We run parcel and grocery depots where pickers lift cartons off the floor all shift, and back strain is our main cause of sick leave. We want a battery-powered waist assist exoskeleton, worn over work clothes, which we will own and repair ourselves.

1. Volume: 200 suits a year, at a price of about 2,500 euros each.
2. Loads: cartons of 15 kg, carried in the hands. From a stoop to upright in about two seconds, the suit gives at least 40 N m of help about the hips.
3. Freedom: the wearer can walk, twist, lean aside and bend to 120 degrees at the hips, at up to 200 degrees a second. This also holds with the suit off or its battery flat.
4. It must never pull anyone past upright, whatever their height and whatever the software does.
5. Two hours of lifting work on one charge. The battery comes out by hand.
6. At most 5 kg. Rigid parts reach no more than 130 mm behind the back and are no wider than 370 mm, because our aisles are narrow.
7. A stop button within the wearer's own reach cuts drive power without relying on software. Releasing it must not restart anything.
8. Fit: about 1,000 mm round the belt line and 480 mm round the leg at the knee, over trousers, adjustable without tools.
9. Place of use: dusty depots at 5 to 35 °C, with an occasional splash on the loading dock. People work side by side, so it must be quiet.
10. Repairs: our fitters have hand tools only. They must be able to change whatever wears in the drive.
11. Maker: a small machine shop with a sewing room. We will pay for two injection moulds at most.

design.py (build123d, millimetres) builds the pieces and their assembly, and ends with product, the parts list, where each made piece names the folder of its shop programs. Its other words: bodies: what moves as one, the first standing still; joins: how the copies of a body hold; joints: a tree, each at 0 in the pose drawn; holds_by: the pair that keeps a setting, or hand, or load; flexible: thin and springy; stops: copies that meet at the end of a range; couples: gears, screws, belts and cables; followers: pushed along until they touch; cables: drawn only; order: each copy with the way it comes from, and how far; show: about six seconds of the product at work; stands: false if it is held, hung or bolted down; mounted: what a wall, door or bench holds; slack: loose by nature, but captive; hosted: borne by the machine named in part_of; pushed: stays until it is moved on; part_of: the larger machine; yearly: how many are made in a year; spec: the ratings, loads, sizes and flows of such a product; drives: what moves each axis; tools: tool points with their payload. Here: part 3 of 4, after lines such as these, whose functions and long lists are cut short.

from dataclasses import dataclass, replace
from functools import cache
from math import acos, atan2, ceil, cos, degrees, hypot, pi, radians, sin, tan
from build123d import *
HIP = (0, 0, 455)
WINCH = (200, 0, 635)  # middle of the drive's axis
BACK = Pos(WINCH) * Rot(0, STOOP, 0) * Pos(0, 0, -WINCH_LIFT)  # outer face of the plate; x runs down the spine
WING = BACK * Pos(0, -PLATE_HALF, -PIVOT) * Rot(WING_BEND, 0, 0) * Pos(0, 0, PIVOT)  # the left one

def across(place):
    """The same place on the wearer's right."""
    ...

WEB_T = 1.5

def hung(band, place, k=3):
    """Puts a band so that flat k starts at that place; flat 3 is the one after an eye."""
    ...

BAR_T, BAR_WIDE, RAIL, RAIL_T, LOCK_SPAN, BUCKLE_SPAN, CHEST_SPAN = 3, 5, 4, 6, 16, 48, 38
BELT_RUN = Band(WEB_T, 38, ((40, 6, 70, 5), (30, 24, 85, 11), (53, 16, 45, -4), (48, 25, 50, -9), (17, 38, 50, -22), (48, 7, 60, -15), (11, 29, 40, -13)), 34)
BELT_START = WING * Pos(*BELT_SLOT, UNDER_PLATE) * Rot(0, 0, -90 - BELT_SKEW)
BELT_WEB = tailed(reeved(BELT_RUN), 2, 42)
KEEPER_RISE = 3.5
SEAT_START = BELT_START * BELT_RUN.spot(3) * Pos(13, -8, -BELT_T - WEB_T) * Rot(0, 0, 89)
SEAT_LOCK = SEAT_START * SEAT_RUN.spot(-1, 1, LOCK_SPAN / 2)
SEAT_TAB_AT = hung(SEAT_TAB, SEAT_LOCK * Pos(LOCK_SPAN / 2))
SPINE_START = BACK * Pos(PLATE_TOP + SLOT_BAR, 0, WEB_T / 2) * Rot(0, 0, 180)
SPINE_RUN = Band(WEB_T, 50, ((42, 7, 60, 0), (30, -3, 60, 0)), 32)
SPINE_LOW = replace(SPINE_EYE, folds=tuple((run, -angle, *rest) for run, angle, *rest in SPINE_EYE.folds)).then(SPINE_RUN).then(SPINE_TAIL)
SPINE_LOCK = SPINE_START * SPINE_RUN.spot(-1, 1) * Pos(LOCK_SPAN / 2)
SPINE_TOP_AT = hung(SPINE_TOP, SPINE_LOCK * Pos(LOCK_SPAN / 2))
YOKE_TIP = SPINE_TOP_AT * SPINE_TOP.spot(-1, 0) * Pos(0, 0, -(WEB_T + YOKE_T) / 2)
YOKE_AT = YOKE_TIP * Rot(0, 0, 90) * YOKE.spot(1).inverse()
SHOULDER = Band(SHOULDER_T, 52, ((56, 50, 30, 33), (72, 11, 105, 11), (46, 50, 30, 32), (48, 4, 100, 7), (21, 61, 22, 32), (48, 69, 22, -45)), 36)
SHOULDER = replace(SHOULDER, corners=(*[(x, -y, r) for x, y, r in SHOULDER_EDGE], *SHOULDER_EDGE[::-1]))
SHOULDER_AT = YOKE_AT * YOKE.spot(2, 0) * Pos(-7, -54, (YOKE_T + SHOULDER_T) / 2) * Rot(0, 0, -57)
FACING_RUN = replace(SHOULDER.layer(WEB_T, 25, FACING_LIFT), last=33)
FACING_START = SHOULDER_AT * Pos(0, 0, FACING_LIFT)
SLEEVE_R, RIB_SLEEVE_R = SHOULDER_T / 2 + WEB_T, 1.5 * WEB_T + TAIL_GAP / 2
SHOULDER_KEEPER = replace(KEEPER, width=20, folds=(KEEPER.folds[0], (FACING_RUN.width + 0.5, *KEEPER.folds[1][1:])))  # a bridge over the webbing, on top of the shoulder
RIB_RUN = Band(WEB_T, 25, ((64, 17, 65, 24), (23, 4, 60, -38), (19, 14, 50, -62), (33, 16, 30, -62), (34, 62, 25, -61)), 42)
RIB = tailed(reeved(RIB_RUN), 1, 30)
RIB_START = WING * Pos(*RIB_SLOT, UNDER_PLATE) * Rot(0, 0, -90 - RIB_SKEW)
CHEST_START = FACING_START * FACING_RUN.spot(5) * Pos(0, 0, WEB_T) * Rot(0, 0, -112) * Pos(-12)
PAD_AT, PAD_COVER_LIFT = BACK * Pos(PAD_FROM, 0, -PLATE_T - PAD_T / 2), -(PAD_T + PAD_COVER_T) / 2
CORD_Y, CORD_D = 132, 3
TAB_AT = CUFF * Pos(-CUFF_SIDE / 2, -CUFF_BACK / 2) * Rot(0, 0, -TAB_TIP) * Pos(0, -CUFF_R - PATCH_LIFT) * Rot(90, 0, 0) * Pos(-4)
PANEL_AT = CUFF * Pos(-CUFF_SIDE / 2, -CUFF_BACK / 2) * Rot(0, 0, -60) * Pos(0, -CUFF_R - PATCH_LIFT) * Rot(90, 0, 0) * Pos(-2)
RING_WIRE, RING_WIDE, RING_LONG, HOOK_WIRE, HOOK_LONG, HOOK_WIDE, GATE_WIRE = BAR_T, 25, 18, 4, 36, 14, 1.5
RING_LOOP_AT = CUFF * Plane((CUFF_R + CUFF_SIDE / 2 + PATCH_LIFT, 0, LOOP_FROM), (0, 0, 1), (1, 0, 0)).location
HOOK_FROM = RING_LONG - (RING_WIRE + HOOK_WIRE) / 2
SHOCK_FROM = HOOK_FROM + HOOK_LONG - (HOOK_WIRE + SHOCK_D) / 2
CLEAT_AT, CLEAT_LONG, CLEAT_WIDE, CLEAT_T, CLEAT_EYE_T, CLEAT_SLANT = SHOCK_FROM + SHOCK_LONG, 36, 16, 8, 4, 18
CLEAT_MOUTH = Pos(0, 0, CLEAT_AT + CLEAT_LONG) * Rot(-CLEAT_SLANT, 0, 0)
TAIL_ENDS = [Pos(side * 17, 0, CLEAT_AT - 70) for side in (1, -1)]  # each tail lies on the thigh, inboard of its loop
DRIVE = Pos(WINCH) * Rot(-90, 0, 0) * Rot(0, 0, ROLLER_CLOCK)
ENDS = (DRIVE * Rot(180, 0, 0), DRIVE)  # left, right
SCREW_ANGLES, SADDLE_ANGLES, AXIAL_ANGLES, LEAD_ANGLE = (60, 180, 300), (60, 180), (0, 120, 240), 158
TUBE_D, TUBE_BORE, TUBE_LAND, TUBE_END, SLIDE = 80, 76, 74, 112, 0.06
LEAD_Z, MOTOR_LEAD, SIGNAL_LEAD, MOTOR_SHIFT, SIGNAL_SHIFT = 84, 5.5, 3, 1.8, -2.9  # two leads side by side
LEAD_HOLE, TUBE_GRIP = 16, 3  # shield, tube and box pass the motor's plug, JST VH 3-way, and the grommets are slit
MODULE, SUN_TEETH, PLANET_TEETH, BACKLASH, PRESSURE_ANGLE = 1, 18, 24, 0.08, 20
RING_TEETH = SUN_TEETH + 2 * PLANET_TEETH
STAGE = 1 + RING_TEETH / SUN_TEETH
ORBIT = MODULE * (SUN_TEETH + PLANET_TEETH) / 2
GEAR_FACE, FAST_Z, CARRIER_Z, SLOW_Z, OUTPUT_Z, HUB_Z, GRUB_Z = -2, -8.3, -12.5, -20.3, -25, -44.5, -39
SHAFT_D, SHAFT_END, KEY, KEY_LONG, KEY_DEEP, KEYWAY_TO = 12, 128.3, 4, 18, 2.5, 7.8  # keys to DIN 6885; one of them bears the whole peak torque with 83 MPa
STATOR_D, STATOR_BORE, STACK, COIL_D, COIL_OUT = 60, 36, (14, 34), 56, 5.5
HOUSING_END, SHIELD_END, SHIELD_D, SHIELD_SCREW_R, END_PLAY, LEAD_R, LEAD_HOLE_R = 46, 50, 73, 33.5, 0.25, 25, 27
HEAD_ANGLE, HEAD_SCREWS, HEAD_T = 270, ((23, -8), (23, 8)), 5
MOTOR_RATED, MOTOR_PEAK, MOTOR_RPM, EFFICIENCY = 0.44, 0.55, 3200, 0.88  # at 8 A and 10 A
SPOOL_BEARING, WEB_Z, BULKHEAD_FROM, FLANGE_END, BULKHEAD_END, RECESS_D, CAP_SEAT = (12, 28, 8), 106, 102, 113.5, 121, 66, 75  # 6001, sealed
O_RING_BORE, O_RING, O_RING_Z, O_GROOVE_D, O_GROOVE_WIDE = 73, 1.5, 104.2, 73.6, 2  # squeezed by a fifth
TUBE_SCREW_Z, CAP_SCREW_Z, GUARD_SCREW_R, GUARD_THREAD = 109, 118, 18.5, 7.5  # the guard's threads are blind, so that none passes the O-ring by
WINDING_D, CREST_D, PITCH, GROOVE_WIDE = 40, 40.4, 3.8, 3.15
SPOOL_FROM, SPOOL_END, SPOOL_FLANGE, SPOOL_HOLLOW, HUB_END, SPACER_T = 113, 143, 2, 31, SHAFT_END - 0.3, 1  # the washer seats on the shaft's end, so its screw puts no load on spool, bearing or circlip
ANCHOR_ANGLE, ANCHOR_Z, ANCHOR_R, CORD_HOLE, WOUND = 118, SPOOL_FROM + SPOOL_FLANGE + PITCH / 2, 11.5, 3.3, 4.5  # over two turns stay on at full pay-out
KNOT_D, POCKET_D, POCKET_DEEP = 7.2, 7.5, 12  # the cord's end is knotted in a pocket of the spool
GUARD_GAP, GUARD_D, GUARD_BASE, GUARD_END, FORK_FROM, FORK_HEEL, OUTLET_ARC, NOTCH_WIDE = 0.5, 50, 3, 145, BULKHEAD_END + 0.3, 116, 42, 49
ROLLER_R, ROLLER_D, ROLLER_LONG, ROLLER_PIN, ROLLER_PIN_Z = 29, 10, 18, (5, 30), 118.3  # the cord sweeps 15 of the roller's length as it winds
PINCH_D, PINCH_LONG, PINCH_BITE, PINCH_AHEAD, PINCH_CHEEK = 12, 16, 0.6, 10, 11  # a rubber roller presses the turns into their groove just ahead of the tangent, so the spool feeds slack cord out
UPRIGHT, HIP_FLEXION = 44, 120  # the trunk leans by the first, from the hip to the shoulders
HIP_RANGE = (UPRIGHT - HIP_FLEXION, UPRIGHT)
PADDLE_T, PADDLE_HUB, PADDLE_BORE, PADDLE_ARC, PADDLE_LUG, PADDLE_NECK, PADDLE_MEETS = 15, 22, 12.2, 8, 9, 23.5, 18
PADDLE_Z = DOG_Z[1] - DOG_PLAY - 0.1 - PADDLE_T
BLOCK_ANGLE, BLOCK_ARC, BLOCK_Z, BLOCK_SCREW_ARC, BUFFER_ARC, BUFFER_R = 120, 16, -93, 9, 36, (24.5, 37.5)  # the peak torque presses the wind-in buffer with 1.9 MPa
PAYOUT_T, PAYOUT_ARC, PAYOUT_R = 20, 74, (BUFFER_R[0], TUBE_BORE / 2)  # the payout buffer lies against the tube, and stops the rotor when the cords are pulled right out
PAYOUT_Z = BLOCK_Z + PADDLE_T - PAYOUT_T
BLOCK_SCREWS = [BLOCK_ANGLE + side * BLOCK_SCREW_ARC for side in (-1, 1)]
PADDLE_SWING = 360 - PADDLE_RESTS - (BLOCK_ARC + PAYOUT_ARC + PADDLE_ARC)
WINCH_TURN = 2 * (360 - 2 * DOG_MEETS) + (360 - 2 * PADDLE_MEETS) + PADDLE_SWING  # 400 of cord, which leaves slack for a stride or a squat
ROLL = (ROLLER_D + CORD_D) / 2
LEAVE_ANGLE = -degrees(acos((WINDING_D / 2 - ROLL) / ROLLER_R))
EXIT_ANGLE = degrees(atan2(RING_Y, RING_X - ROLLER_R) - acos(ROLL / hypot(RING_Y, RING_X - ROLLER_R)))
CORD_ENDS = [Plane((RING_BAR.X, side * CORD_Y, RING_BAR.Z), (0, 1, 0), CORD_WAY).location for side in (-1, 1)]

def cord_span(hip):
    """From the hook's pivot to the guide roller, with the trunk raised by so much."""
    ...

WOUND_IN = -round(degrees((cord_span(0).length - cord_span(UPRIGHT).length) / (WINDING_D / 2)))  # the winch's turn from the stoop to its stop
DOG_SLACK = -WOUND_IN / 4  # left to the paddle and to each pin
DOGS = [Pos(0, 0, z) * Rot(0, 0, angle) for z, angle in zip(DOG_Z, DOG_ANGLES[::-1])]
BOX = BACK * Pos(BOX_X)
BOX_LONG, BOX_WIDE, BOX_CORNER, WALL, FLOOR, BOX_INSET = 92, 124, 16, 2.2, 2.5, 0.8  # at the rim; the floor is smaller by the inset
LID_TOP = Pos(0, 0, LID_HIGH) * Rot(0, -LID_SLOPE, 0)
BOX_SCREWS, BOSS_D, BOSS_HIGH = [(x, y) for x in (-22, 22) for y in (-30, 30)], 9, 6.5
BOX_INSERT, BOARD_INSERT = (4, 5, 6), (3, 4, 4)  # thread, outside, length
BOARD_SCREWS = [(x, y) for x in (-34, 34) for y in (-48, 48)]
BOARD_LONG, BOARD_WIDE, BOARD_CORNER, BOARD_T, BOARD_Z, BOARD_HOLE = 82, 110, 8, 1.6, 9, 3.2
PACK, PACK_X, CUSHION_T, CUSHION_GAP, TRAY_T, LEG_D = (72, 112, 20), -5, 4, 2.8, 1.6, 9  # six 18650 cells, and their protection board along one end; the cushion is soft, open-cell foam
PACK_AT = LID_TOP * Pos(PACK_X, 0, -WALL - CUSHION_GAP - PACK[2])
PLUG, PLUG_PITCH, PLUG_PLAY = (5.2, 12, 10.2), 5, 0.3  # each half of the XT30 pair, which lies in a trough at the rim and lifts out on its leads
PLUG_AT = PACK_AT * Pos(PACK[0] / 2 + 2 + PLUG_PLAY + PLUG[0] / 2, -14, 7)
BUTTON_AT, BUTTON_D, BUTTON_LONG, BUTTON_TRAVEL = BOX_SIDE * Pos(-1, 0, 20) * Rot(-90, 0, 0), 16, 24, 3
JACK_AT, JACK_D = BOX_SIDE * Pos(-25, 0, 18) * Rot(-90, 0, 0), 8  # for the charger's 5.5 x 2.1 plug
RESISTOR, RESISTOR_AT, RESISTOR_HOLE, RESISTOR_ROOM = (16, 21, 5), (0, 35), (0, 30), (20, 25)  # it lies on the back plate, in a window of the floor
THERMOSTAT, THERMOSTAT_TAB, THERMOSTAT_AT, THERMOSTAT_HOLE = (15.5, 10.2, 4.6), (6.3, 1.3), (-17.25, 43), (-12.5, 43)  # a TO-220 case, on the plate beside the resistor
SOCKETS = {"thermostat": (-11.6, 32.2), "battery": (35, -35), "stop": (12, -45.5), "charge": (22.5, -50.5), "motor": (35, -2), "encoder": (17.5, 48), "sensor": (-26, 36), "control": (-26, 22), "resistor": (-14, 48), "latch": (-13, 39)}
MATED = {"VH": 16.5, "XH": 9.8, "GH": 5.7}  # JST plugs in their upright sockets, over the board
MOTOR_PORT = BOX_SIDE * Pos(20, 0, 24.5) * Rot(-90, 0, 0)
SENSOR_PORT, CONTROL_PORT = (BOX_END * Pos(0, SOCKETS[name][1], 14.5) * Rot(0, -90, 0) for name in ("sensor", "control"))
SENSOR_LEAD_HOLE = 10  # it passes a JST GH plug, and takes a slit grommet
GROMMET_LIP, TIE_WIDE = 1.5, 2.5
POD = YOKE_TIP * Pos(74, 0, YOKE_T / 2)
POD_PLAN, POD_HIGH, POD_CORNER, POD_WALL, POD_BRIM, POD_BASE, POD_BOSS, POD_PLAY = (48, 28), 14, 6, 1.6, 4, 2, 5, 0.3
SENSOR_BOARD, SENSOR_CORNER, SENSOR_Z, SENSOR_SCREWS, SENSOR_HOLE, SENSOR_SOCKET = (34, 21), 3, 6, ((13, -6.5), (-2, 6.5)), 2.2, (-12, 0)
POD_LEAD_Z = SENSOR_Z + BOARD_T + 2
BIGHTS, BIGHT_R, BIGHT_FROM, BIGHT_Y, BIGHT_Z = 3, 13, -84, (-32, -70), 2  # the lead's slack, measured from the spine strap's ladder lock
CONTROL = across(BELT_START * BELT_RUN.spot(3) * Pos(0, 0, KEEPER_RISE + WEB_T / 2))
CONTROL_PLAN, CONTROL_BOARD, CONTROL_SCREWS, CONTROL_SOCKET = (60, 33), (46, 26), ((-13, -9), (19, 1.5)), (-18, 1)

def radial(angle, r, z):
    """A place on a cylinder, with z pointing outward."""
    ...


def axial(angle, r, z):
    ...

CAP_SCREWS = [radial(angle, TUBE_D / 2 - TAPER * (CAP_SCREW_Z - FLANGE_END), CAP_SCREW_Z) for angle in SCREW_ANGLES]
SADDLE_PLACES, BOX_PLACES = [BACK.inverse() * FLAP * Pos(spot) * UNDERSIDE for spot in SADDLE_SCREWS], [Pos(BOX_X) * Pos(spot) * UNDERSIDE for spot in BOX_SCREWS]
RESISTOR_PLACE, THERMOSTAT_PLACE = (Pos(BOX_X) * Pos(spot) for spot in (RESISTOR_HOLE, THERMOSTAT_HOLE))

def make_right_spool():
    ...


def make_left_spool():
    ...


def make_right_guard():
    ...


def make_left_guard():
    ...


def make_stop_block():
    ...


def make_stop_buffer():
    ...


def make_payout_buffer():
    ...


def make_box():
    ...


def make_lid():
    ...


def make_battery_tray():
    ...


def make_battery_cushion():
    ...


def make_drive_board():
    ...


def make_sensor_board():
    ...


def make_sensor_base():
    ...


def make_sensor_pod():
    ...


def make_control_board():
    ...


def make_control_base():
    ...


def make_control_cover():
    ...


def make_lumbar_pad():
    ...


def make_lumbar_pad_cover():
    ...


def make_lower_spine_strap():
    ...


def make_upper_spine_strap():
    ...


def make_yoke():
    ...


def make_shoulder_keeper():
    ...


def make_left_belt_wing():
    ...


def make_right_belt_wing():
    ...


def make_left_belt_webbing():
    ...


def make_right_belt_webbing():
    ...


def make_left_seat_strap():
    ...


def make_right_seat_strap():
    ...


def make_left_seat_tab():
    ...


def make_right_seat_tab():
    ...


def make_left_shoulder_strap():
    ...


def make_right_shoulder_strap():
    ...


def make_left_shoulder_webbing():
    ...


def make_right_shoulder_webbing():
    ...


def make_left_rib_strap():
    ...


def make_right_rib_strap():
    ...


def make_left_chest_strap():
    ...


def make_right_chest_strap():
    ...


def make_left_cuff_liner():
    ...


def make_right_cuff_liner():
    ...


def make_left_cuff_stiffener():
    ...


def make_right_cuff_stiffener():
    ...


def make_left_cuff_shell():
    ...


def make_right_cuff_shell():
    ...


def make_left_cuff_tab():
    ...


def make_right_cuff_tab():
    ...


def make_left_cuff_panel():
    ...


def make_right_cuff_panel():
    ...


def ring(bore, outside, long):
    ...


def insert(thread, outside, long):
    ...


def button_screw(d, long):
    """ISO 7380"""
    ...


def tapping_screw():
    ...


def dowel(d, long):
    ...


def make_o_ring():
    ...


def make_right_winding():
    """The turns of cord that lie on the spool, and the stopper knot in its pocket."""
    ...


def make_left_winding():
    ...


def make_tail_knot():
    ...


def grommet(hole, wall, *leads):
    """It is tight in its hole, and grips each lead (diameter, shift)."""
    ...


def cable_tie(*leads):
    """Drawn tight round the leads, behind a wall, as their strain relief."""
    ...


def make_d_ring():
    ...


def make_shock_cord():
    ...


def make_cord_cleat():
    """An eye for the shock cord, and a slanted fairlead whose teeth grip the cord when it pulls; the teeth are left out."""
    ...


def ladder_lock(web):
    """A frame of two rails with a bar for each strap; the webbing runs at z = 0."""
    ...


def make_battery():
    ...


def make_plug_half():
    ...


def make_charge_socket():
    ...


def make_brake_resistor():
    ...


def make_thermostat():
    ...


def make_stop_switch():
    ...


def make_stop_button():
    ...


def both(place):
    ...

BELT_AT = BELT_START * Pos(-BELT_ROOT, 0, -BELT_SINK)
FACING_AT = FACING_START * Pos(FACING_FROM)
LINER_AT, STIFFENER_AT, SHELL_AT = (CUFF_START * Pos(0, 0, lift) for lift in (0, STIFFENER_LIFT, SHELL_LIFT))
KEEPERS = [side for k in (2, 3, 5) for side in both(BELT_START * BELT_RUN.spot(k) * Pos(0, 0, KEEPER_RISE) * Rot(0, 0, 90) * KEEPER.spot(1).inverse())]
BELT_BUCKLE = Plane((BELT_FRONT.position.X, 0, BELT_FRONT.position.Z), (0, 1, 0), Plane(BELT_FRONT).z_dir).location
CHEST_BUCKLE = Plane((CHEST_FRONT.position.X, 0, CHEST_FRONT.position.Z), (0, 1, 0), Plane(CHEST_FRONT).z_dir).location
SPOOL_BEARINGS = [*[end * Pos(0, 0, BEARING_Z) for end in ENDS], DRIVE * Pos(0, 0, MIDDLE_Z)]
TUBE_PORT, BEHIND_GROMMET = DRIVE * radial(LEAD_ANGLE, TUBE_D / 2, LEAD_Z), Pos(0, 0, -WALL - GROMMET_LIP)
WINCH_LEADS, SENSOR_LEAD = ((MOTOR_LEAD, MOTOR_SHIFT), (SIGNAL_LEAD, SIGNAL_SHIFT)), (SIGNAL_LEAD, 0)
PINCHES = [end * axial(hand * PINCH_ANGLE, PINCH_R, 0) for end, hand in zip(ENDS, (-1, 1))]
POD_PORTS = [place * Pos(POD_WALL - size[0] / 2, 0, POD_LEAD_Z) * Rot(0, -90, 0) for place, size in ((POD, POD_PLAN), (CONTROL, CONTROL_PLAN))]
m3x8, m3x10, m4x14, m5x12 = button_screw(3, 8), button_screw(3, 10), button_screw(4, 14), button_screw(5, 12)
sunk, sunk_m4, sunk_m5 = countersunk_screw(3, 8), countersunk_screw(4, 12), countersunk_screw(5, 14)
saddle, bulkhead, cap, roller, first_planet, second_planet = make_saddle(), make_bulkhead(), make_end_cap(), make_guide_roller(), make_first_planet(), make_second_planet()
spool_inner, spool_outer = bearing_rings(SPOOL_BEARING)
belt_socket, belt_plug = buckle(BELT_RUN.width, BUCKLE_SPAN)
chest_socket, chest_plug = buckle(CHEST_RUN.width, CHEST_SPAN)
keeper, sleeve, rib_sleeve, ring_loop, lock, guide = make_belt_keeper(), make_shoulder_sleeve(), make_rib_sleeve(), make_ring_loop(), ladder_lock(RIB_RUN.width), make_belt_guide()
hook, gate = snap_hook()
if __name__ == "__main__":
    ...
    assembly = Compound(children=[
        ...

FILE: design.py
        DRIVE * axial(BLOCK_ANGLE, 0, BLOCK_Z) * make_stop_block(),  # Stop block-1
        DRIVE * axial(BLOCK_ANGLE + BLOCK_ARC + BUFFER_ARC / 2, 0, BLOCK_Z) * make_stop_buffer(),  # Stop buffer-1
        DRIVE * axial(BLOCK_ANGLE - BLOCK_ARC - PAYOUT_ARC / 2, 0, PAYOUT_Z) * make_payout_buffer(),  # Payout buffer-1
        *[DRIVE * radial(angle, TUBE_D / 2, BLOCK_Z + PADDLE_T / 2) * m4x14 for angle in BLOCK_SCREWS],  # Block screw
        *[end * bulkhead for end in ENDS],  # Bulkhead
        *[end * Pos(0, 0, O_RING_Z) * make_o_ring() for end in ENDS],  # O-ring
        *[end * radial(angle, TUBE_D / 2, TUBE_SCREW_Z) * m3x8 for end in ENDS for angle in SCREW_ANGLES],  # Tube screw
        *[place * spool_inner for place in SPOOL_BEARINGS],  # Spool bearing inner ring
        *[place * spool_outer for place in SPOOL_BEARINGS],  # Spool bearing outer ring
        *[end * Pos(0, 0, WEB_Z) * ring(SHAFT_D + 0.05, 17, SPACER_T) for end in ENDS],  # Spacer ring
        ENDS[0] * make_left_guard(),  # Left spool guard-1
        ENDS[1] * make_right_guard(),  # Right spool guard-1
        *[end * axial(angle, GUARD_SCREW_R, WEB_Z + GUARD_BASE) * m3x8 for end in ENDS for angle in AXIAL_ANGLES],  # Guard screw
        *[end * Pos(ROLLER_R, 0, CORD_Y - ROLLER_LONG / 2) * roller for end in ENDS],  # Guide roller
        *[end * Pos(ROLLER_R, 0, ROLLER_PIN_Z) * dowel(*ROLLER_PIN) for end in ENDS],  # Roller pin
        *[place * Pos(0, 0, CORD_Y - PINCH_LONG / 2) * ring(ROLLER_PIN[0] + 0.1, PINCH_D, PINCH_LONG) for place in PINCHES],  # Pinch roller
        *[place * Pos(0, 0, ROLLER_PIN_Z) * dowel(*ROLLER_PIN) for place in PINCHES],  # Pinch pin
        ENDS[0] * make_left_spool(),  # Left spool-1
        ENDS[1] * make_right_spool(),  # Right spool-1
        ENDS[0] * make_left_winding(),  # Left cord winding-1
        ENDS[1] * make_right_winding(),  # Right cord winding-1
        *[end * Pos(0, 0, SHAFT_END) * ring(5.3, 15, 1.2) for end in ENDS],  # Spool washer
        *[end * Pos(0, 0, SHAFT_END + 1.2) * m5x12 for end in ENDS],  # Spool screw
        *[end * cap for end in ENDS],  # End cap
        *[end * place * Pos(0, 0, -0.09) * sunk for end in ENDS for place in CAP_SCREWS],  # Cap screw
        TUBE_PORT * grommet(LEAD_HOLE, TUBE_GRIP, *WINCH_LEADS),  # Tube grommet-1
        BOX * MOTOR_PORT * grommet(LEAD_HOLE, WALL, *WINCH_LEADS),  # Box grommet-1
        *[BOX * port * grommet(SENSOR_LEAD_HOLE, WALL, SENSOR_LEAD) for port in (SENSOR_PORT, CONTROL_PORT)],  # Sensor grommet
        *[place * BEHIND_GROMMET * cable_tie(*WINCH_LEADS) for place in (TUBE_PORT * Pos(0, 0, WALL - TUBE_GRIP), BOX * MOTOR_PORT)],  # Winch lead tie
        *[place * cable_tie(SENSOR_LEAD) for place in (*[BOX * port * BEHIND_GROMMET for port in (SENSOR_PORT, CONTROL_PORT)], *POD_PORTS)],  # Sensor lead tie
        BOX * make_box(),  # Box-1
        *[BOX * Pos(*spot) * Rot(180, 0, 0) * insert(*BOX_INSERT) for spot in BOX_SCREWS],  # Box insert
        *[BACK * place * Pos(0, 0, -0.12) * sunk_m4 for place in BOX_PLACES],  # Box screw
        *[BOX * Pos(*spot, BOARD_Z) * insert(*BOARD_INSERT) for spot in BOARD_SCREWS],  # Board insert
        BOX * Pos(0, 0, BOARD_Z) * make_drive_board(),  # Drive board-1
        BOX * make_battery_tray(),  # Battery tray-1
        *[BOX * Pos(*spot, BOARD_Z + BOARD_T + 2) * m3x8 for spot in BOARD_SCREWS],  # Board screw
        BOX * PACK_AT * make_battery(),  # Battery-1
        BOX * PLUG_AT * make_plug_half(),  # Battery plug-1
        BOX * PLUG_AT * Rot(0, 0, 180) * make_plug_half(),  # Battery socket-1
        BOX * JACK_AT * make_charge_socket(),  # Charge socket-1
        BOX * JACK_AT * Pos(0, 0, -WALL - 2) * ring(JACK_D, 11, 2),  # Charge socket nut-1
        BOX * make_brake_resistor(),  # Brake resistor-1
        BACK * RESISTOR_PLACE * Pos(0, 0, RESISTOR[2]) * m3x10,  # Resistor screw-1
        BOX * make_thermostat(),  # Thermostat-1
        BACK * THERMOSTAT_PLACE * Pos(0, 0, THERMOSTAT_TAB[1]) * button_screw(3, 6),  # Thermostat screw-1
        BOX * make_lid(),  # Lid-1
        BOX * LID_TOP * Pos(PACK_X, 0, -WALL - CUSHION_T) * make_battery_cushion(),  # Battery cushion-1
        BOX * BUTTON_AT * make_stop_switch(),  # Stop switch-1
        BOX * BUTTON_AT * make_stop_button(),  # Stop button-1
        BOX * BUTTON_AT * Pos(0, 0, -WALL - 2.5) * ring(BUTTON_D, 19, 2.5),  # Stop switch nut-1
        POD * make_sensor_base(),  # Sensor base-1
        POD * make_sensor_pod(),  # Sensor pod-1
        POD * Pos(0, 0, SENSOR_Z) * make_sensor_board(),  # Sensor board-1
        CONTROL * make_control_base(),  # Control base-1
        CONTROL * make_control_cover(),  # Control cover-1
        CONTROL * Pos(0, 0, SENSOR_Z) * make_control_board(),  # Control board-1
        *[place * Pos(*spot, POD_HIGH) * tapping_screw() for place, spots in ((POD, SENSOR_SCREWS), (CONTROL, CONTROL_SCREWS)) for spot in spots],  # Sensor screw
        PAD_AT * make_lumbar_pad(),  # Lumbar pad-1
        PAD_AT * Pos(0, 0, PAD_COVER_LIFT) * make_lumbar_pad_cover(),  # Lumbar pad cover-1
        BELT_AT * make_left_belt_wing(),  # Left belt wing-1
        across(BELT_AT) * make_right_belt_wing(),  # Right belt wing-1
        hung(BELT_WEB, BELT_START) * make_left_belt_webbing(),  # Left belt webbing-1
        across(hung(BELT_WEB, BELT_START)) * make_right_belt_webbing(),  # Right belt webbing-1
        *[place * guide for place in both(BELT_START * Pos(29, 0, -WEB_T / 2))],  # Belt guide
        *[place * keeper for place in KEEPERS],  # Belt keeper
        BELT_BUCKLE * belt_socket,  # Belt buckle socket-1
        BELT_BUCKLE * belt_plug,  # Belt buckle plug-1
        SEAT_START * make_left_seat_strap(),  # Left seat strap-1
        across(SEAT_START) * make_right_seat_strap(),  # Right seat strap-1
        *[place * lock for place in both(SEAT_LOCK)],  # Seat ladder lock
        SEAT_TAB_AT * make_left_seat_tab(),  # Left seat tab-1
        across(SEAT_TAB_AT) * make_right_seat_tab(),  # Right seat tab-1
        hung(SPINE_LOW, SPINE_START) * make_lower_spine_strap(),  # Lower spine strap-1
        SPINE_LOCK * ladder_lock(SPINE_RUN.width),  # Spine ladder lock-1
        SPINE_TOP_AT * make_upper_spine_strap(),  # Upper spine strap-1
        YOKE_AT * make_yoke(),  # Yoke-1
        SHOULDER_AT * make_left_shoulder_strap(),  # Left shoulder strap-1
        across(SHOULDER_AT) * make_right_shoulder_strap(),  # Right shoulder strap-1
        FACING_AT * make_left_shoulder_webbing(),  # Left shoulder webbing-1
        across(FACING_AT) * make_right_shoulder_webbing(),  # Right shoulder webbing-1
        *[place * sleeve for place in both(SHOULDER_AT * SHOULDER.spot(3) * Pos(0, 0, WEB_T / 2 - SLEEVE_R) * Rot(180, 0, 90))],  # Shoulder sleeve
        *[place * make_shoulder_keeper() for place in both(FACING_START * FACING_RUN.spot(2) * Pos(0, 0, KEEPER_RISE) * Rot(0, 0, 90) * SHOULDER_KEEPER.spot(1).inverse())],  # Shoulder keeper
        *[place * lock for place in both(FACING_START * FACING_RUN.spot(-1, 1, LOCK_SPAN / 2))],  # Rib ladder lock
        hung(RIB, RIB_START) * make_left_rib_strap(),  # Left rib strap-1
        across(hung(RIB, RIB_START)) * make_right_rib_strap(),  # Right rib strap-1
        *[place * rib_sleeve for place in both(RIB_START * RIB_RUN.spot(4) * Pos(0, 0, -WEB_T) * Rot(180, 0, 90))],  # Rib sleeve
        CHEST_START * make_left_chest_strap(),  # Left chest strap-1
        across(CHEST_START) * make_right_chest_strap(),  # Right chest strap-1
        CHEST_BUCKLE * chest_socket,  # Chest buckle socket-1
        CHEST_BUCKLE * chest_plug,  # Chest buckle plug-1
        LINER_AT * make_left_cuff_liner(),  # Left cuff liner-1
        across(LINER_AT) * make_right_cuff_liner(),  # Right cuff liner-1
        STIFFENER_AT * make_left_cuff_stiffener(),  # Left cuff stiffener-1
        across(STIFFENER_AT) * make_right_cuff_stiffener(),  # Right cuff stiffener-1
        SHELL_AT * make_left_cuff_shell(),  # Left cuff shell-1
        across(SHELL_AT) * make_right_cuff_shell(),  # Right cuff shell-1
        TAB_AT * make_left_cuff_tab(),  # Left cuff tab-1
        across(TAB_AT) * make_right_cuff_tab(),  # Right cuff tab-1
        PANEL_AT * make_left_cuff_panel(),  # Left cuff panel-1
        across(PANEL_AT) * make_right_cuff_panel(),  # Right cuff panel-1
        *[place * ring_loop for place in both(RING_LOOP_AT)],  # Ring loop
        *[end * make_d_ring() for end in CORD_ENDS],  # D-ring
        *[end * Pos(0, 0, HOOK_FROM) * hook for end in CORD_ENDS],  # Snap hook
        *[end * Pos(0, 0, HOOK_FROM) * gate for end in CORD_ENDS],  # Hook gate
        *[end * Pos(0, 0, SHOCK_FROM) * make_shock_cord() for end in CORD_ENDS],  # Shock cord
        *[end * Pos(0, 0, CLEAT_AT) * make_cord_cleat() for end in CORD_ENDS],  # Cord cleat
        *[end * tail * make_tail_knot() for end, tail in zip(CORD_ENDS, TAIL_ENDS)],  # Tail knot
    ])


def copies(name, count, first=1):
    return [f"{name}-{k}" for k in range(first, first + count)]


def handed(*names):
    return [f"{side} {name}" for name in names for side in SIDES]


def pair(*names):
    return [f"{name}-1" for name in handed(*names)]


def at(place):
    return [round(v, 3) for v in place.position]


def way(place, axis="z_dir", sign=1):
    return [round(sign * v, 5) for v in getattr(Plane(place), axis)]


def moved(place, *step):
    """A move that is given in a frame."""
    return [round(v, 3) for v in (place * Pos(*step)).position - place.position]


def made(names, material, finish, **more):
    return {name: {"folder": name.lower().replace(" ", "_"), "material": material, "finish": finish, **more} for name in names}


def put(names, direction=None, travel=30, **more):
    return {"put": [names] if isinstance(names, str) else names, **({"from": direction, "travel": travel} if direction else {}), **more}


def each(names, places, travel=20, sign=1):
    """Steps for copies that each come along their own z."""
    return [put(name, way(place, sign=sign), travel) for name, place in zip(names, places)]


def sewn(*names):
    return [put(name, in_place="threaded") for name in names]


def lead(body, place, *points):
    """Points (x, y, z, direction) of a cable, given in a frame."""
    return [[body, at(place * Pos(*point[:3])), [round(v, 4) for v in ((place * Pos(*point[3])).position - place.position).normalized()]] for point in points]


ALU, HARD_ALU, SHEET, ACETAL = "aluminium 6061-T6", "aluminium 7075-T6", "aluminium 5052-H32", "acetal (POM)"
STEEL, GEAR_STEEL, SHAFTING = "alloy steel 42CrMo4", "case-hardening steel 16MnCr5", "hardened shaft steel"
MOULDED, CHARCOAL, BLACK, CLOTH = "PC-ABS", "#2a282c plastic", "black anodised", "#1e1e24 fabric"
LEFT, RIGHT, SIDES = [0, -1, 0], [0, 1, 0], ("Left", "Right")
OUTWARD, UPWARD, DOWNWARD, FORWARD, BACKWARD = (LEFT, RIGHT), (0, 0, 1), (0, 0, -1), (1, 0, 0), (-1, 0, 0)
RATIO, TIED, POWER_WIRE, THIN_WIRE, FINE_WIRE = STAGE**2, WALL + GROMMET_LIP + TIE_WIDE, 2.2, 1.4, 1
XH_PITCH, GH_PITCH = 2.5, 1.25
POLES = ((-1, "black rubber"), (1, "red rubber"))
BUFFERS = ("Stop buffer-1", "Payout buffer-1")
RATED_TORQUE, PEAK_TORQUE = (round(torque * RATIO * EFFICIENCY, 1) for torque in (MOTOR_RATED, MOTOR_PEAK))
PEAK_PULL = round(2000 * PEAK_TORQUE / WINDING_D)  # N in both cords together, or in one alone if the other is unhooked
# The cord's lever about the hip is 120 as drawn and 190 upright; in a deeper stoop the cords lie round the buttocks, which keep it at 120. This is its mean in a lift, without the shock cords' stretch
SPOOL_PER_HIP = WOUND_IN / UPRIGHT
CORD = "cord 3 mm, polyethylene core in a polyester braid, 4.5 kN"
MOTOR = "frameless brushless motor 60 x 20, 24 V 180 W, 0.44 N m"
ENCODER = "absolute magnetic ring encoder 18 x 32 with read head, SPI, 3.3 V"
STOP_BUTTON = "emergency stop button 16 mm, latching, 2 NC, 30 V 10 A"
HOOK = "snap hook 4 x 40 with wire gate"
BATTERY = "lithium-ion battery pack 6S 18650, 21.6 V 3.5 Ah, with a protection board that watches its thermistor, and an XT30 lead"


def cord(side):
    end, turn = ENDS[side], (-1, 1)[side]
    on = lambda centre, r, angle, z=CORD_Y: (centre + r * cos(radians(angle)), turn * r * sin(radians(angle)), z, (-sin(radians(angle)), turn * cos(radians(angle)), 0))
    run = lead("spools", end, on(0, WINDING_D / 2, ANCHOR_ANGLE + 360 * WOUND, ANCHOR_Z + PITCH * WOUND))
    run += lead("trunk", end, on(ROLLER_R, ROLL, LEAVE_ANGLE), on(ROLLER_R, ROLL, EXIT_ANGLE))
    run += lead(f"{SIDES[side].lower()} hook", CORD_ENDS[side], (0, 1, CLEAT_AT + CLEAT_LONG + 10, DOWNWARD))
    run += lead(f"{SIDES[side].lower()} hook", CORD_ENDS[side] * CLEAT_MOUTH, *[(0, 0, -along, DOWNWARD) for along in (0, CLEAT_LONG)])
    run += lead(f"{SIDES[side].lower()} hook", CORD_ENDS[side] * TAIL_ENDS[side], (0, 0, KNOT_D, DOWNWARD), (0, 0, 0, DOWNWARD))
    return {"d": CORD_D, "finish": "#2a2a2a fabric", "through": run}


def plug(name, high, direction, shift=(0, 0)):
    """Where a lead meets its plug on the drive board."""
    return lead("trunk", BOX * Pos(*SOCKETS[name]), (*shift, BOARD_Z + BOARD_T + high, direction))


def to_winch(shift):
    """From the box's grommet to the tube's."""
    return lead("trunk", BOX * MOTOR_PORT, (shift, 0, -TIED, UPWARD), (shift, 0, 2, UPWARD)) + lead("trunk", TUBE_PORT, (shift, 0, 3, DOWNWARD), (shift, 0, -TIED - 1, DOWNWARD))


def out_of_box(socket, port):
    return plug(socket, 2.2, BACKWARD, (-3, 0)) + lead("trunk", BOX * port, (0, 0, -TIED, UPWARD), (0, 0, 3, UPWARD))


def into_pod(place, size, socket):
    return lead("trunk", place, *[(x, 0, POD_LEAD_Z, FORWARD) for x in (-size[0] / 2 - 3, socket[0] - 3)])


def spine_slack():
    """The sensor lead's bights, which keep it slack when the spine strap is let right out."""
    near, far = BIGHT_Y
    bight = ((0, near, FORWARD), (1, near - BIGHT_R, LEFT), (1, far + BIGHT_R, LEFT), (2, far, FORWARD), (3, far + BIGHT_R, RIGHT), (3, near - BIGHT_R, RIGHT))
    return lead("trunk", SPINE_LOCK, *[(BIGHT_FROM + (4 * k + step) * BIGHT_R, y, BIGHT_Z, direction) for k in range(BIGHTS) for step, y, direction in bight])


def battery_leads(pole, finish):
    """From the pack to its plug, and from the socket in a slack loop down to the board."""
    z, step = (PLUG[2] + pole * PLUG_PITCH) / 2, pole * PLUG_PITCH / 2
    pack = lead("trunk", BOX * PACK_AT, (PACK[0] / 2, 34 + step, PACK[2] - 3.5, FORWARD)) + lead("trunk", BOX * PLUG_AT, (0, PLUG[1] + 14, z, LEFT), (0, PLUG[1], z, LEFT))
    board = lead("trunk", BOX * PLUG_AT, (0, -PLUG[1], z, LEFT), (-0.5, -PLUG[1] - 12 - step, -3, DOWNWARD)) + lead("trunk", BOX, (40.5, -22, 37 - step, RIGHT), (40, -14 + step, 30, DOWNWARD), (37, -26, 27 - step, LEFT))
    return [cable(POWER_WIRE, pack, finish=finish), cable(POWER_WIRE, board, plug("battery", 11, DOWNWARD, (0, step)), finish=finish)]


def cable(d, *runs, finish="black rubber"):
    return {"d": d, "finish": finish, "through": [point for run in runs for point in run]}


def stooped(hip, seconds):
    """The winch draws the trunk up or lets it down."""
    swing = round(cord_span(0).get_angle(cord_span(max(hip, 0))))
    return {"move": {"winch": round(hip * SPOOL_PER_HIP), "left hook": swing, "right hook": swing}, "seconds": seconds}


product = {
    "name": "Waist assist lifting exoskeleton",
    "yearly": 200,
    "stands": False,
    "part_of": "wearer",
    "mounted": pair("cuff liner"),  # on the wearer's legs; belt and shoulder straps ride on his trunk
    # Screws that go into metal are set with thread lock, but for those of the caps and the box, whose plastic it would crack; the saddles are bedded on sealant
    "pieces": {
        **made(["Back plate"], SHEET, BLACK),
        **made(["Saddle", "Drive tube", "Bulkhead"], ALU, BLACK),
        **made(["Motor housing", "Motor shield", "Gear cover", *handed("spool")], ALU, "aluminium"),
        **made(["Ring gear", "Stop driver", "Stop dog", "Stop paddle", "Stop block"], HARD_ALU, "aluminium"),
        **made(["Stop buffer", "Payout buffer"], "rubber NBR", "black rubber"),
        **made(["Rotor shaft", "First carrier", "Output carrier"], STEEL, "steel"),
        **made(["First sun gear", "Second sun gear", "Second planet gear", "Second planet pin"], GEAR_STEEL, "steel"),
        **made(["Spool shaft"], SHAFTING, "steel"),
        **made(["First planet gear", "Guide roller"], ACETAL, "white plastic"),
        **made([*handed("spool guard"), "Lid", "Battery tray", "Sensor base", "Sensor pod", "Control base", "Control cover"], "PA12", CHARCOAL),
        **made(["End cap", "Box"], MOULDED, CHARCOAL),
        **made(["Drive board", "Sensor board", "Control board"], "FR4", "green plastic"),
        **made(["Battery cushion", "Lumbar pad"], "foam", "dark grey foam"),
        **made(["Lumbar pad cover", "Lower spine strap", "Upper spine strap", "Yoke", "Rib sleeve", "Ring loop"], "fabric", CLOTH),
        **made(handed("belt wing", "belt webbing", "seat strap", "seat tab", "shoulder strap", "shoulder webbing", "rib strap", "chest strap", "cuff liner", "cuff tab"), "fabric", CLOTH),
        **made(["Belt keeper", "Shoulder keeper"], "fabric", "#2c2c2c fabric"),
        **made(["Shoulder sleeve"], "fabric", "#f59a3c fabric"),
        **made(handed("cuff shell", "cuff panel"), "fabric", "#666668 fabric"),
        **made(handed("cuff stiffener"), "PP", "white plastic", flexible=True),
        "Motor stator": {"bought": MOTOR, "material": "steel", "finish": "copper", "grams": 200},
        "Motor rotor": {"bought": MOTOR, "material": "steel", "finish": "steel", "grams": 70},
        "Encoder ring": {"bought": ENCODER, "material": "steel", "finish": "blackened steel", "grams": 9},
        "Encoder head": {"bought": ENCODER, "material": "plastic", "finish": "green plastic", "grams": 3},
        **{f"Rotor bearing {part} ring": {"bought": "BEARING 6804"} for part in ("inner", "outer")},
        **{f"Spool bearing {part} ring": {"bought": "BEARING 6001"} for part in ("inner", "outer")},
        "Planet bush": {"bought": "sintered bronze bush 5 x 8 x 8, ISO 2795", "material": "sintered bronze", "finish": "bronze", "grams": 1.6},
        "O-ring": {"bought": "ORING 73x1.5"},
        "Key": {"bought": "parallel key DIN 6885 A 4 x 4 x 18", "material": "steel C45", "finish": "steel", "grams": 2.2},
        "Circlip": {"bought": "circlip DIN 471 12 x 1", "material": "spring steel", "finish": "blackened steel", "flexible": True, "grams": 0.6},
        "Bore circlip": {"bought": "circlip DIN 472 28 x 1.2", "material": "spring steel", "finish": "blackened steel", "flexible": True, "grams": 1.8},
        "Spacer ring": {"bought": "shim ring 12 x 17 x 1", "material": "steel", "finish": "steel", "grams": 0.9},
        "Spool washer": {"bought": "large washer ISO 7093 M5", "material": "stainless steel 304", "finish": "steel", "grams": 1.5},
        "First planet pin": {"bought": "ISO2338 5x10"},
        **{f"{name} pin": {"bought": "ISO2338 5x30"} for name in ("Roller", "Pinch")},
        "Dog pin": {"bought": "ISO2338 6x10"},
        "Dog bush": {"bought": "dry-running polymer bush 20 x 22 x 6", "material": "PA6", "finish": "dark grey plastic", "grams": 0.5},
        "Pinch roller": {"bought": "rubber pinch roller 12 x 16, 40 Shore A, bushed for a 5 mm pin", "material": "rubber EPDM", "finish": "black rubber", "grams": 2.2},
        **{name: {"bought": "ISO7380 M3x8", "finish": "blackened steel"} for name in ("Tube screw", "Guard screw", "Board screw")},
        **{name: {"bought": "ISO7380 M3x10"} for name in ("Shield screw", "Encoder screw", "Resistor screw")},
        **{name: {"bought": "ISO10642 M3x8", "finish": "blackened steel"} for name in ("Ring screw", "Cap screw")},

        "Spool screw": {"bought": "ISO7380 M5x12"},
        "Foot screw": {"bought": "ISO10642 M5x14"},
        "Carrier set screw": {"bought": "ISO4026 M4x5"},
        "Saddle screw": {"bought": "ISO7380 M4x14"},
        "Block screw": {"bought": "ISO7380 M4x14", "finish": "steel"},
        "Thermostat screw": {"bought": "ISO7380 M3x6"},
        "Box screw": {"bought": "ISO10642 M4x12"},
        "Sensor screw": {"bought": "TAPPING 2.2x13"},
        "Box insert": {"bought": "INSERT M4x6"},
        "Board insert": {"bought": "INSERT M3x4"},
        **{name: {"bought": CORD, "material": "cord", "finish": "#2a2a2a fabric", "grams": grams} for name, grams in (("Left cord winding", 2.7), ("Right cord winding", 2.7), ("Tail knot", 0.2))},
        **{f"{name} lead tie": {"bought": "cable tie 2.5 x 100", "material": "PA6", "finish": "black plastic", "grams": 0.1} for name in ("Winch", "Sensor")},
        "Tube grommet": {"bought": "slit rubber grommet 16, for a wall of 3 and two leads of 5.5 and 3", "material": "rubber EPDM", "finish": "black rubber", "grams": 1.6},
        "Box grommet": {"bought": "slit rubber grommet 16, for a wall of 2 and two leads of 5.5 and 3", "material": "rubber EPDM", "finish": "black rubber", "grams": 1.4},
        "Sensor grommet": {"bought": "slit rubber grommet 10 x 3", "material": "rubber EPDM", "finish": "black rubber", "grams": 0.4},
        "Shock cord": {"bought": "shock cord 8 mm in a polyester braid, 2 kN, seized into a loop 190 round", "material": "rubber NR", "finish": "#2a2a2a fabric", "grams": 8.5},
        "Battery": {"bought": BATTERY, "material": "plastic", "finish": "blue plastic", "grams": 320},
        "Battery plug": {"bought": "XT30 plug, on the pack's lead", "material": "PA6", "finish": "yellow plastic", "grams": 1},
        "Battery socket": {"bought": "XT30 extension lead 120 mm", "material": "PA6", "finish": "yellow plastic", "grams": 4},
        "Charge socket": {"bought": "JACK 5.5x2.1"},
        "Charge socket nut": {"bought": "panel ring nut M8 x 1", "material": "brass", "finish": "steel", "grams": 0.7, "threads": [{"male": False, "d": JACK_D, "pitch": 1, "from": [0, 0, 0], "to": [0, 0, 2]}]},
        "Brake resistor": {"bought": "thick-film power resistor TO-247, 25 ohm 100 W, insulated back", "material": "ceramic", "finish": "black plastic", "grams": 4},
        "Thermostat": {"bought": "bimetal thermostat TO-220, opens at 55 C, 48 V 0.5 A, insulated tab", "material": "plastic", "finish": "black plastic", "grams": 2},
        "Stop switch": {"bought": STOP_BUTTON, "material": "plastic", "finish": "black plastic", "grams": 9, "threads": [{"male": True, "d": BUTTON_D, "pitch": 1, "from": [0, 0, 0], "to": [0, 0, -8]}]},
        "Stop button": {"bought": STOP_BUTTON, "material": "plastic", "finish": "#c0281e plastic", "grams": 4},
        "Stop switch nut": {"bought": "panel ring nut M16 x 1", "material": "plastic", "finish": "black plastic", "grams": 1, "threads": [{"male": False, "d": BUTTON_D, "pitch": 1, "from": [0, 0, 0], "to": [0, 0, 2.5]}]},
        "Belt guide": {"bought": "sew-on webbing guide 38 mm", "material": ACETAL, "finish": "#3c404a plastic"},
        **{f"Belt buckle {part}": {"bought": "side-release buckle 38 mm", "material": ACETAL, "finish": "black plastic"} for part in ("socket", "plug")},
        **{f"Chest buckle {part}": {"bought": "side-release buckle 20 mm", "material": ACETAL, "finish": "black plastic"} for part in ("socket", "plug")},
        "Spine ladder lock": {"bought": "ladder lock 50 mm", "material": ACETAL, "finish": "black plastic"},
        **{f"{name} ladder lock": {"bought": "ladder lock 25 mm", "material": ACETAL, "finish": "black plastic"} for name in ("Rib", "Seat")},
        "Cord cleat": {"bought": "jamming cleat with fairlead and eye, for 3 mm cord, holds 1 kN", "material": "aluminium A380", "finish": BLACK},
        "D-ring": {"bought": "welded D-ring 20 x 3", "material": "stainless steel 304", "finish": "blackened steel"},
        "Snap hook": {"bought": HOOK, "material": "stainless steel 304", "finish": "blackened steel"},
        "Hook gate": {"bought": HOOK, "material": "stainless spring steel 301", "finish": "steel"},
    },
    "bodies": {
        "legs": [*pair("cuff liner", "cuff stiffener", "cuff shell", "cuff tab", "cuff panel"), *copies("Ring loop", 2), *copies("D-ring", 2)],
        "trunk": [
            *[f"{name}-1" for name in ("Back plate", "Drive tube", "Motor housing", "Motor stator", "Motor shield", "Encoder head", "Ring gear", "Gear cover", "Bore circlip",
                                       "Tube grommet", "Box grommet", "Box", "Drive board", "Battery plug", "Battery socket", "Charge socket", "Charge socket nut", "Brake resistor", "Resistor screw",
                                       "Thermostat", "Thermostat screw", "Stop block", "Stop buffer", "Payout buffer", "Control base", "Control cover", "Control board", "Lumbar pad cover",
                                       "Battery tray", "Battery", "Lid", "Battery cushion", "Stop switch", "Stop switch nut", "Sensor base", "Sensor pod", "Sensor board", "Lumbar pad", "Belt buckle socket", "Belt buckle plug", "Lower spine strap",
                                       "Spine ladder lock", "Upper spine strap", "Yoke", "Chest buckle socket", "Chest buckle plug")],
            *[copy for name in ("Saddle", "Rotor bearing outer ring", "Encoder screw", "Bulkhead", "O-ring", "Roller pin", "Pinch pin", "Block screw", "End cap", "Winch lead tie", "Sensor grommet", "Belt guide",
                                "Seat ladder lock", "Shoulder sleeve", "Shoulder keeper", "Rib ladder lock", "Rib sleeve") for copy in copies(name, 2)],
            *[copy for name in ("Foot screw", "Saddle screw", "Box insert", "Box screw", "Board insert", "Board screw", "Sensor lead tie", "Sensor screw") for copy in copies(name, 4)],
            *[copy for name in ("Ring screw", "Tube screw", "Guard screw", "Cap screw", "Belt keeper") for copy in copies(name, 6)],
            *pair("spool guard", "belt wing", "belt webbing", "seat strap", "seat tab", "shoulder strap", "shoulder webbing", "rib strap", "chest strap"),
            *copies("Shield screw", 3), *copies("Spool bearing outer ring", 3)],
        "spools": ["Spool shaft-1", "Output carrier-1", "Carrier set screw-1", "Stop driver-1", "Dog pin-1", *copies("Key", 4), *copies("Second planet pin", 3), *pair("spool"), *pair("cord winding"),
                   *copies("Circlip", 5), *copies("Spool bearing inner ring", 3), *[copy for name in ("Spacer ring", "Spool washer", "Spool screw") for copy in copies(name, 2)]],
        "carrier": ["First carrier-1", "Second sun gear-1", *copies("First planet pin", 3)],
        "rotor": ["Rotor shaft-1", "Motor rotor-1", "First sun gear-1", "Encoder ring-1", *copies("Rotor bearing inner ring", 2)],
        **{f"first planet {k}": [f"First planet gear-{k}"] for k in (1, 2, 3)},
        **{f"second planet {k}": [f"Second planet gear-{k}", f"Planet bush-{k}"] for k in (1, 2, 3)},
        **{f"{side.lower()} roller": [f"Guide roller-{k}"] for k, side in enumerate(SIDES, 1)},
        **{f"{side.lower()} pinch roller": [f"Pinch roller-{k}"] for k, side in enumerate(SIDES, 1)},
        **{f"dog {k}": [f"Stop dog-{k}", f"Dog bush-{k}", f"Dog pin-{k + 1}"] for k in (1, 2)},
        "paddle": ["Stop paddle-1"],
        **{f"{side.lower()} hook": [f"{name}-{k}" for name in ("Snap hook", "Hook gate", "Shock cord", "Cord cleat", "Tail knot")] for k, side in enumerate(SIDES, 1)},
        "button": ["Stop button-1"],
    },
    "joins": [
        ["Motor stator-1", "Motor housing-1", "glue"], ["Motor rotor-1", "Rotor shaft-1", "glue"], ["Encoder ring-1", "Rotor shaft-1", "glue"],
        ["First sun gear-1", "Rotor shaft-1", "press"], ["Second sun gear-1", "First carrier-1", "press"],
        *[[f"Rotor bearing inner ring-{k}", "Rotor shaft-1", "press"] for k in (1, 2)],
        *[join for k in (1, 2, 3) for join in ([f"First planet pin-{k}", "First carrier-1", "press"], [f"Second planet pin-{k}", "Output carrier-1", "press"], [f"Planet bush-{k}", f"Second planet gear-{k}", "press"])],
        *[[pin, holder, "press"] for pin, holder in zip(copies("Dog pin", 3), ("Stop driver-1", *copies("Stop dog", 2)))],
        *[[f"Dog bush-{k}", f"Stop dog-{k}", "press"] for k in (1, 2)],
        *[[copy, "Stop block-1", "glue"] for copy in BUFFERS],
        *[[insert, "Box-1", "press"] for insert in (*copies("Box insert", 4), *copies("Board insert", 4))],  # the knurled inserts are melted in
        ["Tube grommet-1", "Drive tube-1", "snap"], ["Box grommet-1", "Box-1", "press"], ["Lid-1", "Box-1", "snap"], ["Battery cushion-1", "Lid-1", "glue"],
        ["Lumbar pad cover-1", "Lumbar pad-1", "glue"], ["Control base-1", "Belt keeper-4", "sew"],
        ["Lumbar pad-1", "Back plate-1", "glue"],  # by glued hook tape, so that the pad peels off the screws
        ["Upper spine strap-1", "Spine ladder lock-1", "sew"], ["Upper spine strap-1", "Yoke-1", "sew"], ["Sensor base-1", "Yoke-1", "sew"],
        ["Left belt webbing-1", "Belt buckle socket-1", "sew"], ["Right belt webbing-1", "Belt buckle plug-1", "sew"],
        ["Lower spine strap-1", "Back plate-1", "tie"], ["Lower spine strap-1", "Spine ladder lock-1", "tie"],
        ["Left chest strap-1", "Chest buckle socket-1", "tie"], ["Right chest strap-1", "Chest buckle plug-1", "tie"],
        *[join for k, side in enumerate(SIDES, 1) for join in (
            [f"{side} cord winding-1", f"{side} spool-1", "tie"],
            [f"{side} belt webbing-1", f"{side} belt wing-1", "sew"], [f"Belt guide-{k}", f"{side} belt wing-1", "sew"],
            *[[f"Belt keeper-{k + step}", f"{side} belt wing-1", "sew"] for step in (0, 2, 4)], [f"{side} seat strap-1", f"{side} belt wing-1", "sew"],
            [f"{side} seat strap-1", f"Seat ladder lock-{k}", "tie"], [f"{side} seat tab-1", f"Seat ladder lock-{k}", "sew"], [f"{side} seat tab-1", f"{side} belt wing-1", "sew"],
            [f"{side} shoulder strap-1", "Yoke-1", "sew"], [f"{side} shoulder webbing-1", f"{side} shoulder strap-1", "sew"], *[[f"Shoulder {name}-{k}", f"{side} shoulder strap-1", "sew"] for name in ("sleeve", "keeper")],
            [f"{side} shoulder webbing-1", f"Rib ladder lock-{k}", "sew"], [f"{side} rib strap-1", f"Rib ladder lock-{k}", "tie"], [f"{side} rib strap-1", "Back plate-1", "tie"], [f"Rib sleeve-{k}", f"{side} rib strap-1", "sew"],
            [f"{side} chest strap-1", f"{side} shoulder webbing-1", "sew"],
            [f"{side} cuff stiffener-1", f"{side} cuff liner-1", "sew"], [f"{side} cuff shell-1", f"{side} cuff stiffener-1", "sew"],
            *[[copy, f"{side} cuff shell-1", "sew"] for copy in (f"{side} cuff tab-1", f"{side} cuff panel-1", f"Ring loop-{k}")],  # the tab is sewn at its root, and its hooks shut the cuff
            [f"Hook gate-{k}", f"Snap hook-{k}", "crimp"],
            [f"Shock cord-{k}", f"Snap hook-{k}", "tie"], [f"Shock cord-{k}", f"Cord cleat-{k}", "tie"])],
    ],
    "joints": [
        # The wearer's own hips and lower back, taken as one hinge; the webbing also lets him twist and lean aside
        {"name": "hip", "type": "hinge", "on": "legs", "moves": "trunk", "at": HIP, "axis": RIGHT, "range": HIP_RANGE, "hosted": True},
        # Both spools are keyed to the one shaft, and the shock cords even out their pull; for walking the winch pays out slack
        {"name": "winch", "type": "hinge", "on": "trunk", "moves": "spools", "at": WINCH, "axis": RIGHT, "range": [WOUND_IN, WOUND_IN + WINCH_TURN]},
        {"name": "carrier", "type": "hinge", "on": "trunk", "moves": "carrier", "at": WINCH, "axis": RIGHT},
        {"name": "rotor", "type": "hinge", "on": "trunk", "moves": "rotor", "at": WINCH, "axis": RIGHT},
        *[{"name": f"{stage} planet {k}", "type": "hinge", "on": on, "moves": f"{stage} planet {k}", "at": at(DRIVE * axial(angle, ORBIT, z)), "axis": RIGHT}
          for stage, on, z in (("first", "carrier", FAST_Z), ("second", "spools", SLOW_Z)) for k, angle in enumerate(AXIAL_ANGLES, 1)],
        *[{"name": f"{side.lower()} roller", "type": "hinge", "on": "trunk", "moves": f"{side.lower()} roller", "at": at(end * Pos(ROLLER_R, 0, CORD_Y)), "axis": RIGHT} for side, end in zip(SIDES, ENDS)],
        *[{"name": f"{side.lower()} pinch roller", "type": "hinge", "on": "trunk", "moves": f"{side.lower()} pinch roller", "at": at(place * Pos(0, 0, CORD_Y)), "axis": RIGHT} for side, place in zip(SIDES, PINCHES)],
        *[{"name": f"dog {k}", "type": "hinge", "on": "trunk", "moves": f"dog {k}", "at": at(DRIVE * place), "axis": RIGHT} for k, place in enumerate(DOGS, 1)],
        {"name": "paddle", "type": "hinge", "on": "trunk", "moves": "paddle", "at": at(DRIVE * Pos(0, 0, PADDLE_Z)), "axis": RIGHT, "range": [-DOG_SLACK, PADDLE_SWING - DOG_SLACK]},
        *[{"name": f"{side.lower()} hook", "type": "hinge", "on": "legs", "moves": f"{side.lower()} hook", "at": at(end * Pos(0, 0, RING_LONG)), "axis": RIGHT, "slack": True, "holds_by": "load"}
          for side, end in zip(SIDES, CORD_ENDS)],
        {"name": "stop button", "type": "slide", "on": "trunk", "moves": "button", "at": at(BOX * BUTTON_AT), "axis": way(BOX * BUTTON_AT, sign=-1), "range": [0, BUTTON_TRAVEL], "holds_by": ["Stop button-1", "Stop switch-1"]},
    ],
    "stops": [{"joint": "paddle", "at": angle, "between": ["Stop paddle-1", copy]} for angle, copy in zip((-DOG_SLACK, PADDLE_SWING - DOG_SLACK), BUFFERS)],
    "followers": [{"joint": joint, "between": [copy, pin], "pushed": True} for joint, copy, pin in zip(("dog 1", "dog 2", "paddle"), (*copies("Stop dog", 2), "Stop paddle-1"), copies("Dog pin", 3))],
    "couples": [
        {"follows": "hip", "drive": "winch", "ratio": 1 / SPOOL_PER_HIP, "cable": True},
        {"follows": "carrier", "drive": "winch", "ratio": STAGE, "between": ["Second sun gear-1", "Second planet gear-1"]},
        {"follows": "rotor", "drive": "carrier", "ratio": STAGE, "between": ["First sun gear-1", "First planet gear-1"]},
        *[{"follows": f"{stage} planet {k}", "drive": drive, "ratio": -RING_TEETH / PLANET_TEETH, "between": [f"{stage.title()} planet gear-{k}", "Ring gear-1"]} for stage, drive in (("first", "carrier"), ("second", "winch")) for k in (1, 2, 3)],
    ],
    "drives": [{"joint": "winch", "by": ["Motor stator-1", "Motor rotor-1"], "rated": RATED_TORQUE, "peak": PEAK_TORQUE, "speed": round(6 * MOTOR_RPM / RATIO), "brake": False}],
    # Rated, each cord pulls 210 N at 300 mm/s, which helps the stooping wearer with 50 N m. He holds the load in his hands, and his back gives the rest
    "tools": [{"on": "Yoke-1", "at": at(YOKE_TIP * Pos(50)), "payload_kg": 15}],
    # Supply: the pack gives 21.6 V (25.2 full), 10 A at most, through its XT30 leads and a 10 A fuse on the drive board. A 25.2 V 1.7 A charger feeds it through the socket and a diode, and holds the suit off meanwhile.
    # Motor rail: 21 V, 8 A rated, 10 A peak; it passes a soft-start switch, the stop button's first contact (two 1 mm2 silicone leads), which cuts the bridge off, and a diode, so that nothing flows back into the pack.
    # A latch holds that switch and the converter on. Only the start key sets it; the stop button's second contact, the plate's thermostat (two 0.13 mm2 leads each), a trip or the controller drops it.
    # Trip: 12 A in any phase, or 54 V on the rail, clears a flip-flop that shuts the three gate drivers down within 5 microseconds, and stays cleared until the suit is started anew.
    # At 48 V a chopper puts what the motor gives back into the brake resistor, 1.9 A and 92 W, by two 0.33 mm2 leads. If its transistor shorts, the pack gives it 25 W until the thermostat opens.
    # 12 V, 0.1 A, from the converter: gate drivers and comparators. 3.3 V, 0.08 A, from its regulator: controller, amplifiers, both sensors and the hand control.
    # Motor: three half bridges with shunts, three 0.75 mm2 silicone wires in a sleeve. Encoder: SPI, 6-core lead. Inertial sensor: I2C, 4-core lead up the spine, with slack bights beside the ladder lock.
    # Hand control: I2C and the start key, 5-core lead along the belt.
    # No holding brake and no fan. Off, stopped or flat, the winch pays out freely up to 0.8 m/s of cord, which is 240 degrees a second at the hip near upright. After each start it finds its zero by winding gently to its stop.
    "cables": [
        cord(0), cord(1),
        cable(MOTOR_LEAD, plug("motor", MATED["VH"], UPWARD), lead("trunk", BOX, (33, 15, 33.5, (-0.2, 1, 0))), to_winch(MOTOR_SHIFT),
              lead("trunk", DRIVE * axial(LEAD_ANGLE, LEAD_R, 0), (-3.5, 0, SHIELD_END + 19, DOWNWARD), (0, 0, SHIELD_END + 2, DOWNWARD), (0, 0, STACK[1] + COIL_OUT, DOWNWARD))),
        cable(SIGNAL_LEAD, plug("encoder", MATED["GH"], UPWARD), to_winch(SIGNAL_SHIFT),
              lead("trunk", DRIVE * axial(LEAD_ANGLE + 50, LEAD_R, 0), (0, 0, LEAD_Z - 4, (0, 1, -0.4))), lead("trunk", DRIVE * axial(HEAD_ANGLE, LEAD_R, 0), (0, 0, SHIELD_END + HEAD_T, DOWNWARD))),
        cable(SIGNAL_LEAD, out_of_box("sensor", SENSOR_PORT), spine_slack(), lead("trunk", YOKE_TIP, (-20, -30, 5, (1, 0.25, 0))), into_pod(POD, POD_PLAN, SENSOR_SOCKET)),
        cable(SIGNAL_LEAD, out_of_box("control", CONTROL_PORT), lead("trunk", BOX, (-64, 38, 5, RIGHT), (-44, 64, 3, (1, 0.6, -0.3))), lead("trunk", across(WING), (-141, 36, 3.5, (-0.15, 1, -0.2))),
              *[lead("trunk", across(BELT_START * BELT_RUN.spot(k, share)), (0, y, z, FORWARD)) for k, share, y, z in ((1, 0.5, 24, 2), (2, 0.5, 10, 6.5))], into_pod(CONTROL, CONTROL_PLAN, CONTROL_SOCKET)),
        *[wire for pole, finish in POLES for wire in battery_leads(pole, finish)],
        *[cable(POWER_WIRE, lead("trunk", BOX * BUTTON_AT, (side, -2, -BUTTON_LONG, DOWNWARD)), lead("trunk", BOX, *[(SOCKETS["stop"][0] + side, SOCKETS["stop"][1] + y, z, LEFT) for y, z in ((32, 28), (6, 32.4))]),
                plug("stop", MATED["VH"], DOWNWARD, (side, 0)), finish="red rubber") for side in (-2, 2)],
        *[cable(FINE_WIRE, lead("trunk", BOX * BUTTON_AT, (2 * side, 2, -BUTTON_LONG, DOWNWARD)), lead("trunk", BOX, (-6, 31 - side, 21, BACKWARD)),
                plug("latch", MATED["GH"], DOWNWARD, (-side * GH_PITCH / 2, 0)), finish="red rubber") for side in (-1, 1)],
        *[cable(THIN_WIRE, lead("trunk", BOX * JACK_AT, (1.5 * pole, 0, -13, DOWNWARD)), lead("trunk", BOX, (-12 + pole, 0, 22, (0.4, -1, 0)), (20 + pole, -40, 27, (0.3, -1, 0))),
                plug("charge", MATED["XH"], DOWNWARD, (pole * XH_PITCH / 2, 0)), finish=finish) for pole, finish in POLES],
        *[cable(THIN_WIRE, lead("trunk", BOX, (RESISTOR_AT[0] + 5 * side, RESISTOR_AT[1] + RESISTOR[1] / 2, 4, RIGHT), (side - 10, 53 + side, 5.5, (-0.6, 1, 0)), (side - 14, 56.6, 12, UPWARD), (1.8 * side - 14, 52.3, 24.7, LEFT)),
                plug("resistor", MATED["XH"], DOWNWARD, (side * XH_PITCH, 0)), finish="red rubber") for side in (-1, 1)],
        *[cable(FINE_WIRE, lead("trunk", BOX, (THERMOSTAT_AT[0] - THERMOSTAT[0] / 2, THERMOSTAT_AT[1] + 2.5 * side, 3.5, BACKWARD), (0.5 * side - 28, 47 + 2 * side, 5.5 - side, RIGHT), (0.6 * side - 18.5, 56.2, 11, UPWARD),
                                (0.6 * side - 18.5, 50, 22.5, LEFT), (0.6 * side - 17, 37, 22.5, (0.5, -1, 0))), plug("thermostat", MATED["GH"], DOWNWARD, (side * GH_PITCH / 2, 0))) for side in (-1, 1)],
    ],
    # Each cord's tail goes out through its guard's channel first, and slides in the mouth's notch as the wound spool follows it
    "order": [
        # The front bearing goes on before the sun, whose hardened tips don't pass its bore
        {"group": "rotor", "steps": [put("Rotor shaft-1"), put("Motor rotor-1", RIGHT, 50), put(["Rotor bearing inner ring-1", "Rotor bearing outer ring-1"], LEFT, 25),
                                     put("First sun gear-1", LEFT, 10), put(["Rotor bearing inner ring-2", "Rotor bearing outer ring-2"], RIGHT, 25)]},
        {"group": "first stage", "steps": [put("First carrier-1"), put("Second sun gear-1", LEFT, 10), put(copies("First planet pin", 3), RIGHT, 15), put(copies("First planet gear", 3), RIGHT, 15)]},
        *[{"group": f"planet {k}", "steps": [put(f"Second planet gear-{k}"), put(f"Planet bush-{k}", RIGHT, 15)]} for k in (1, 2, 3)],
        {"group": "second carrier", "steps": [put("Output carrier-1"), put(copies("Second planet pin", 3), LEFT, 15), *[put(f"@planet {k}", RIGHT, 15) for k in (1, 2, 3)]]},
        {"group": "second stage", "steps": [put("Spool shaft-1"), put("Circlip-3", LEFT, 90), put("Key-2", way(DRIVE, "x_dir"), 10), put("@second carrier", RIGHT, 180), put("Carrier set screw-1", way(DRIVE, "x_dir", -1), 10)]},
        {"group": "cover", "steps": [put("Gear cover-1"), put(["Spool bearing inner ring-3", "Spool bearing outer ring-3"], LEFT, 15), put("Bore circlip-1", LEFT, 10)]},
        {"group": "driver", "steps": [put("Stop driver-1"), put("Dog pin-1", LEFT, 10)]},
        *[{"group": f"dog {k}", "steps": [put(f"Stop dog-{k}"), put(f"Dog bush-{k}", LEFT, 10), put(f"Dog pin-{k + 1}", LEFT, 10)]} for k in (1, 2)],
        {"group": "block", "steps": [put("Stop block-1"), *[put(copy, way(DRIVE * Rot(0, 0, BLOCK_ANGLE + side * BLOCK_ARC), "y_dir", side), 10) for copy, side in zip(BUFFERS, (1, -1))]]},
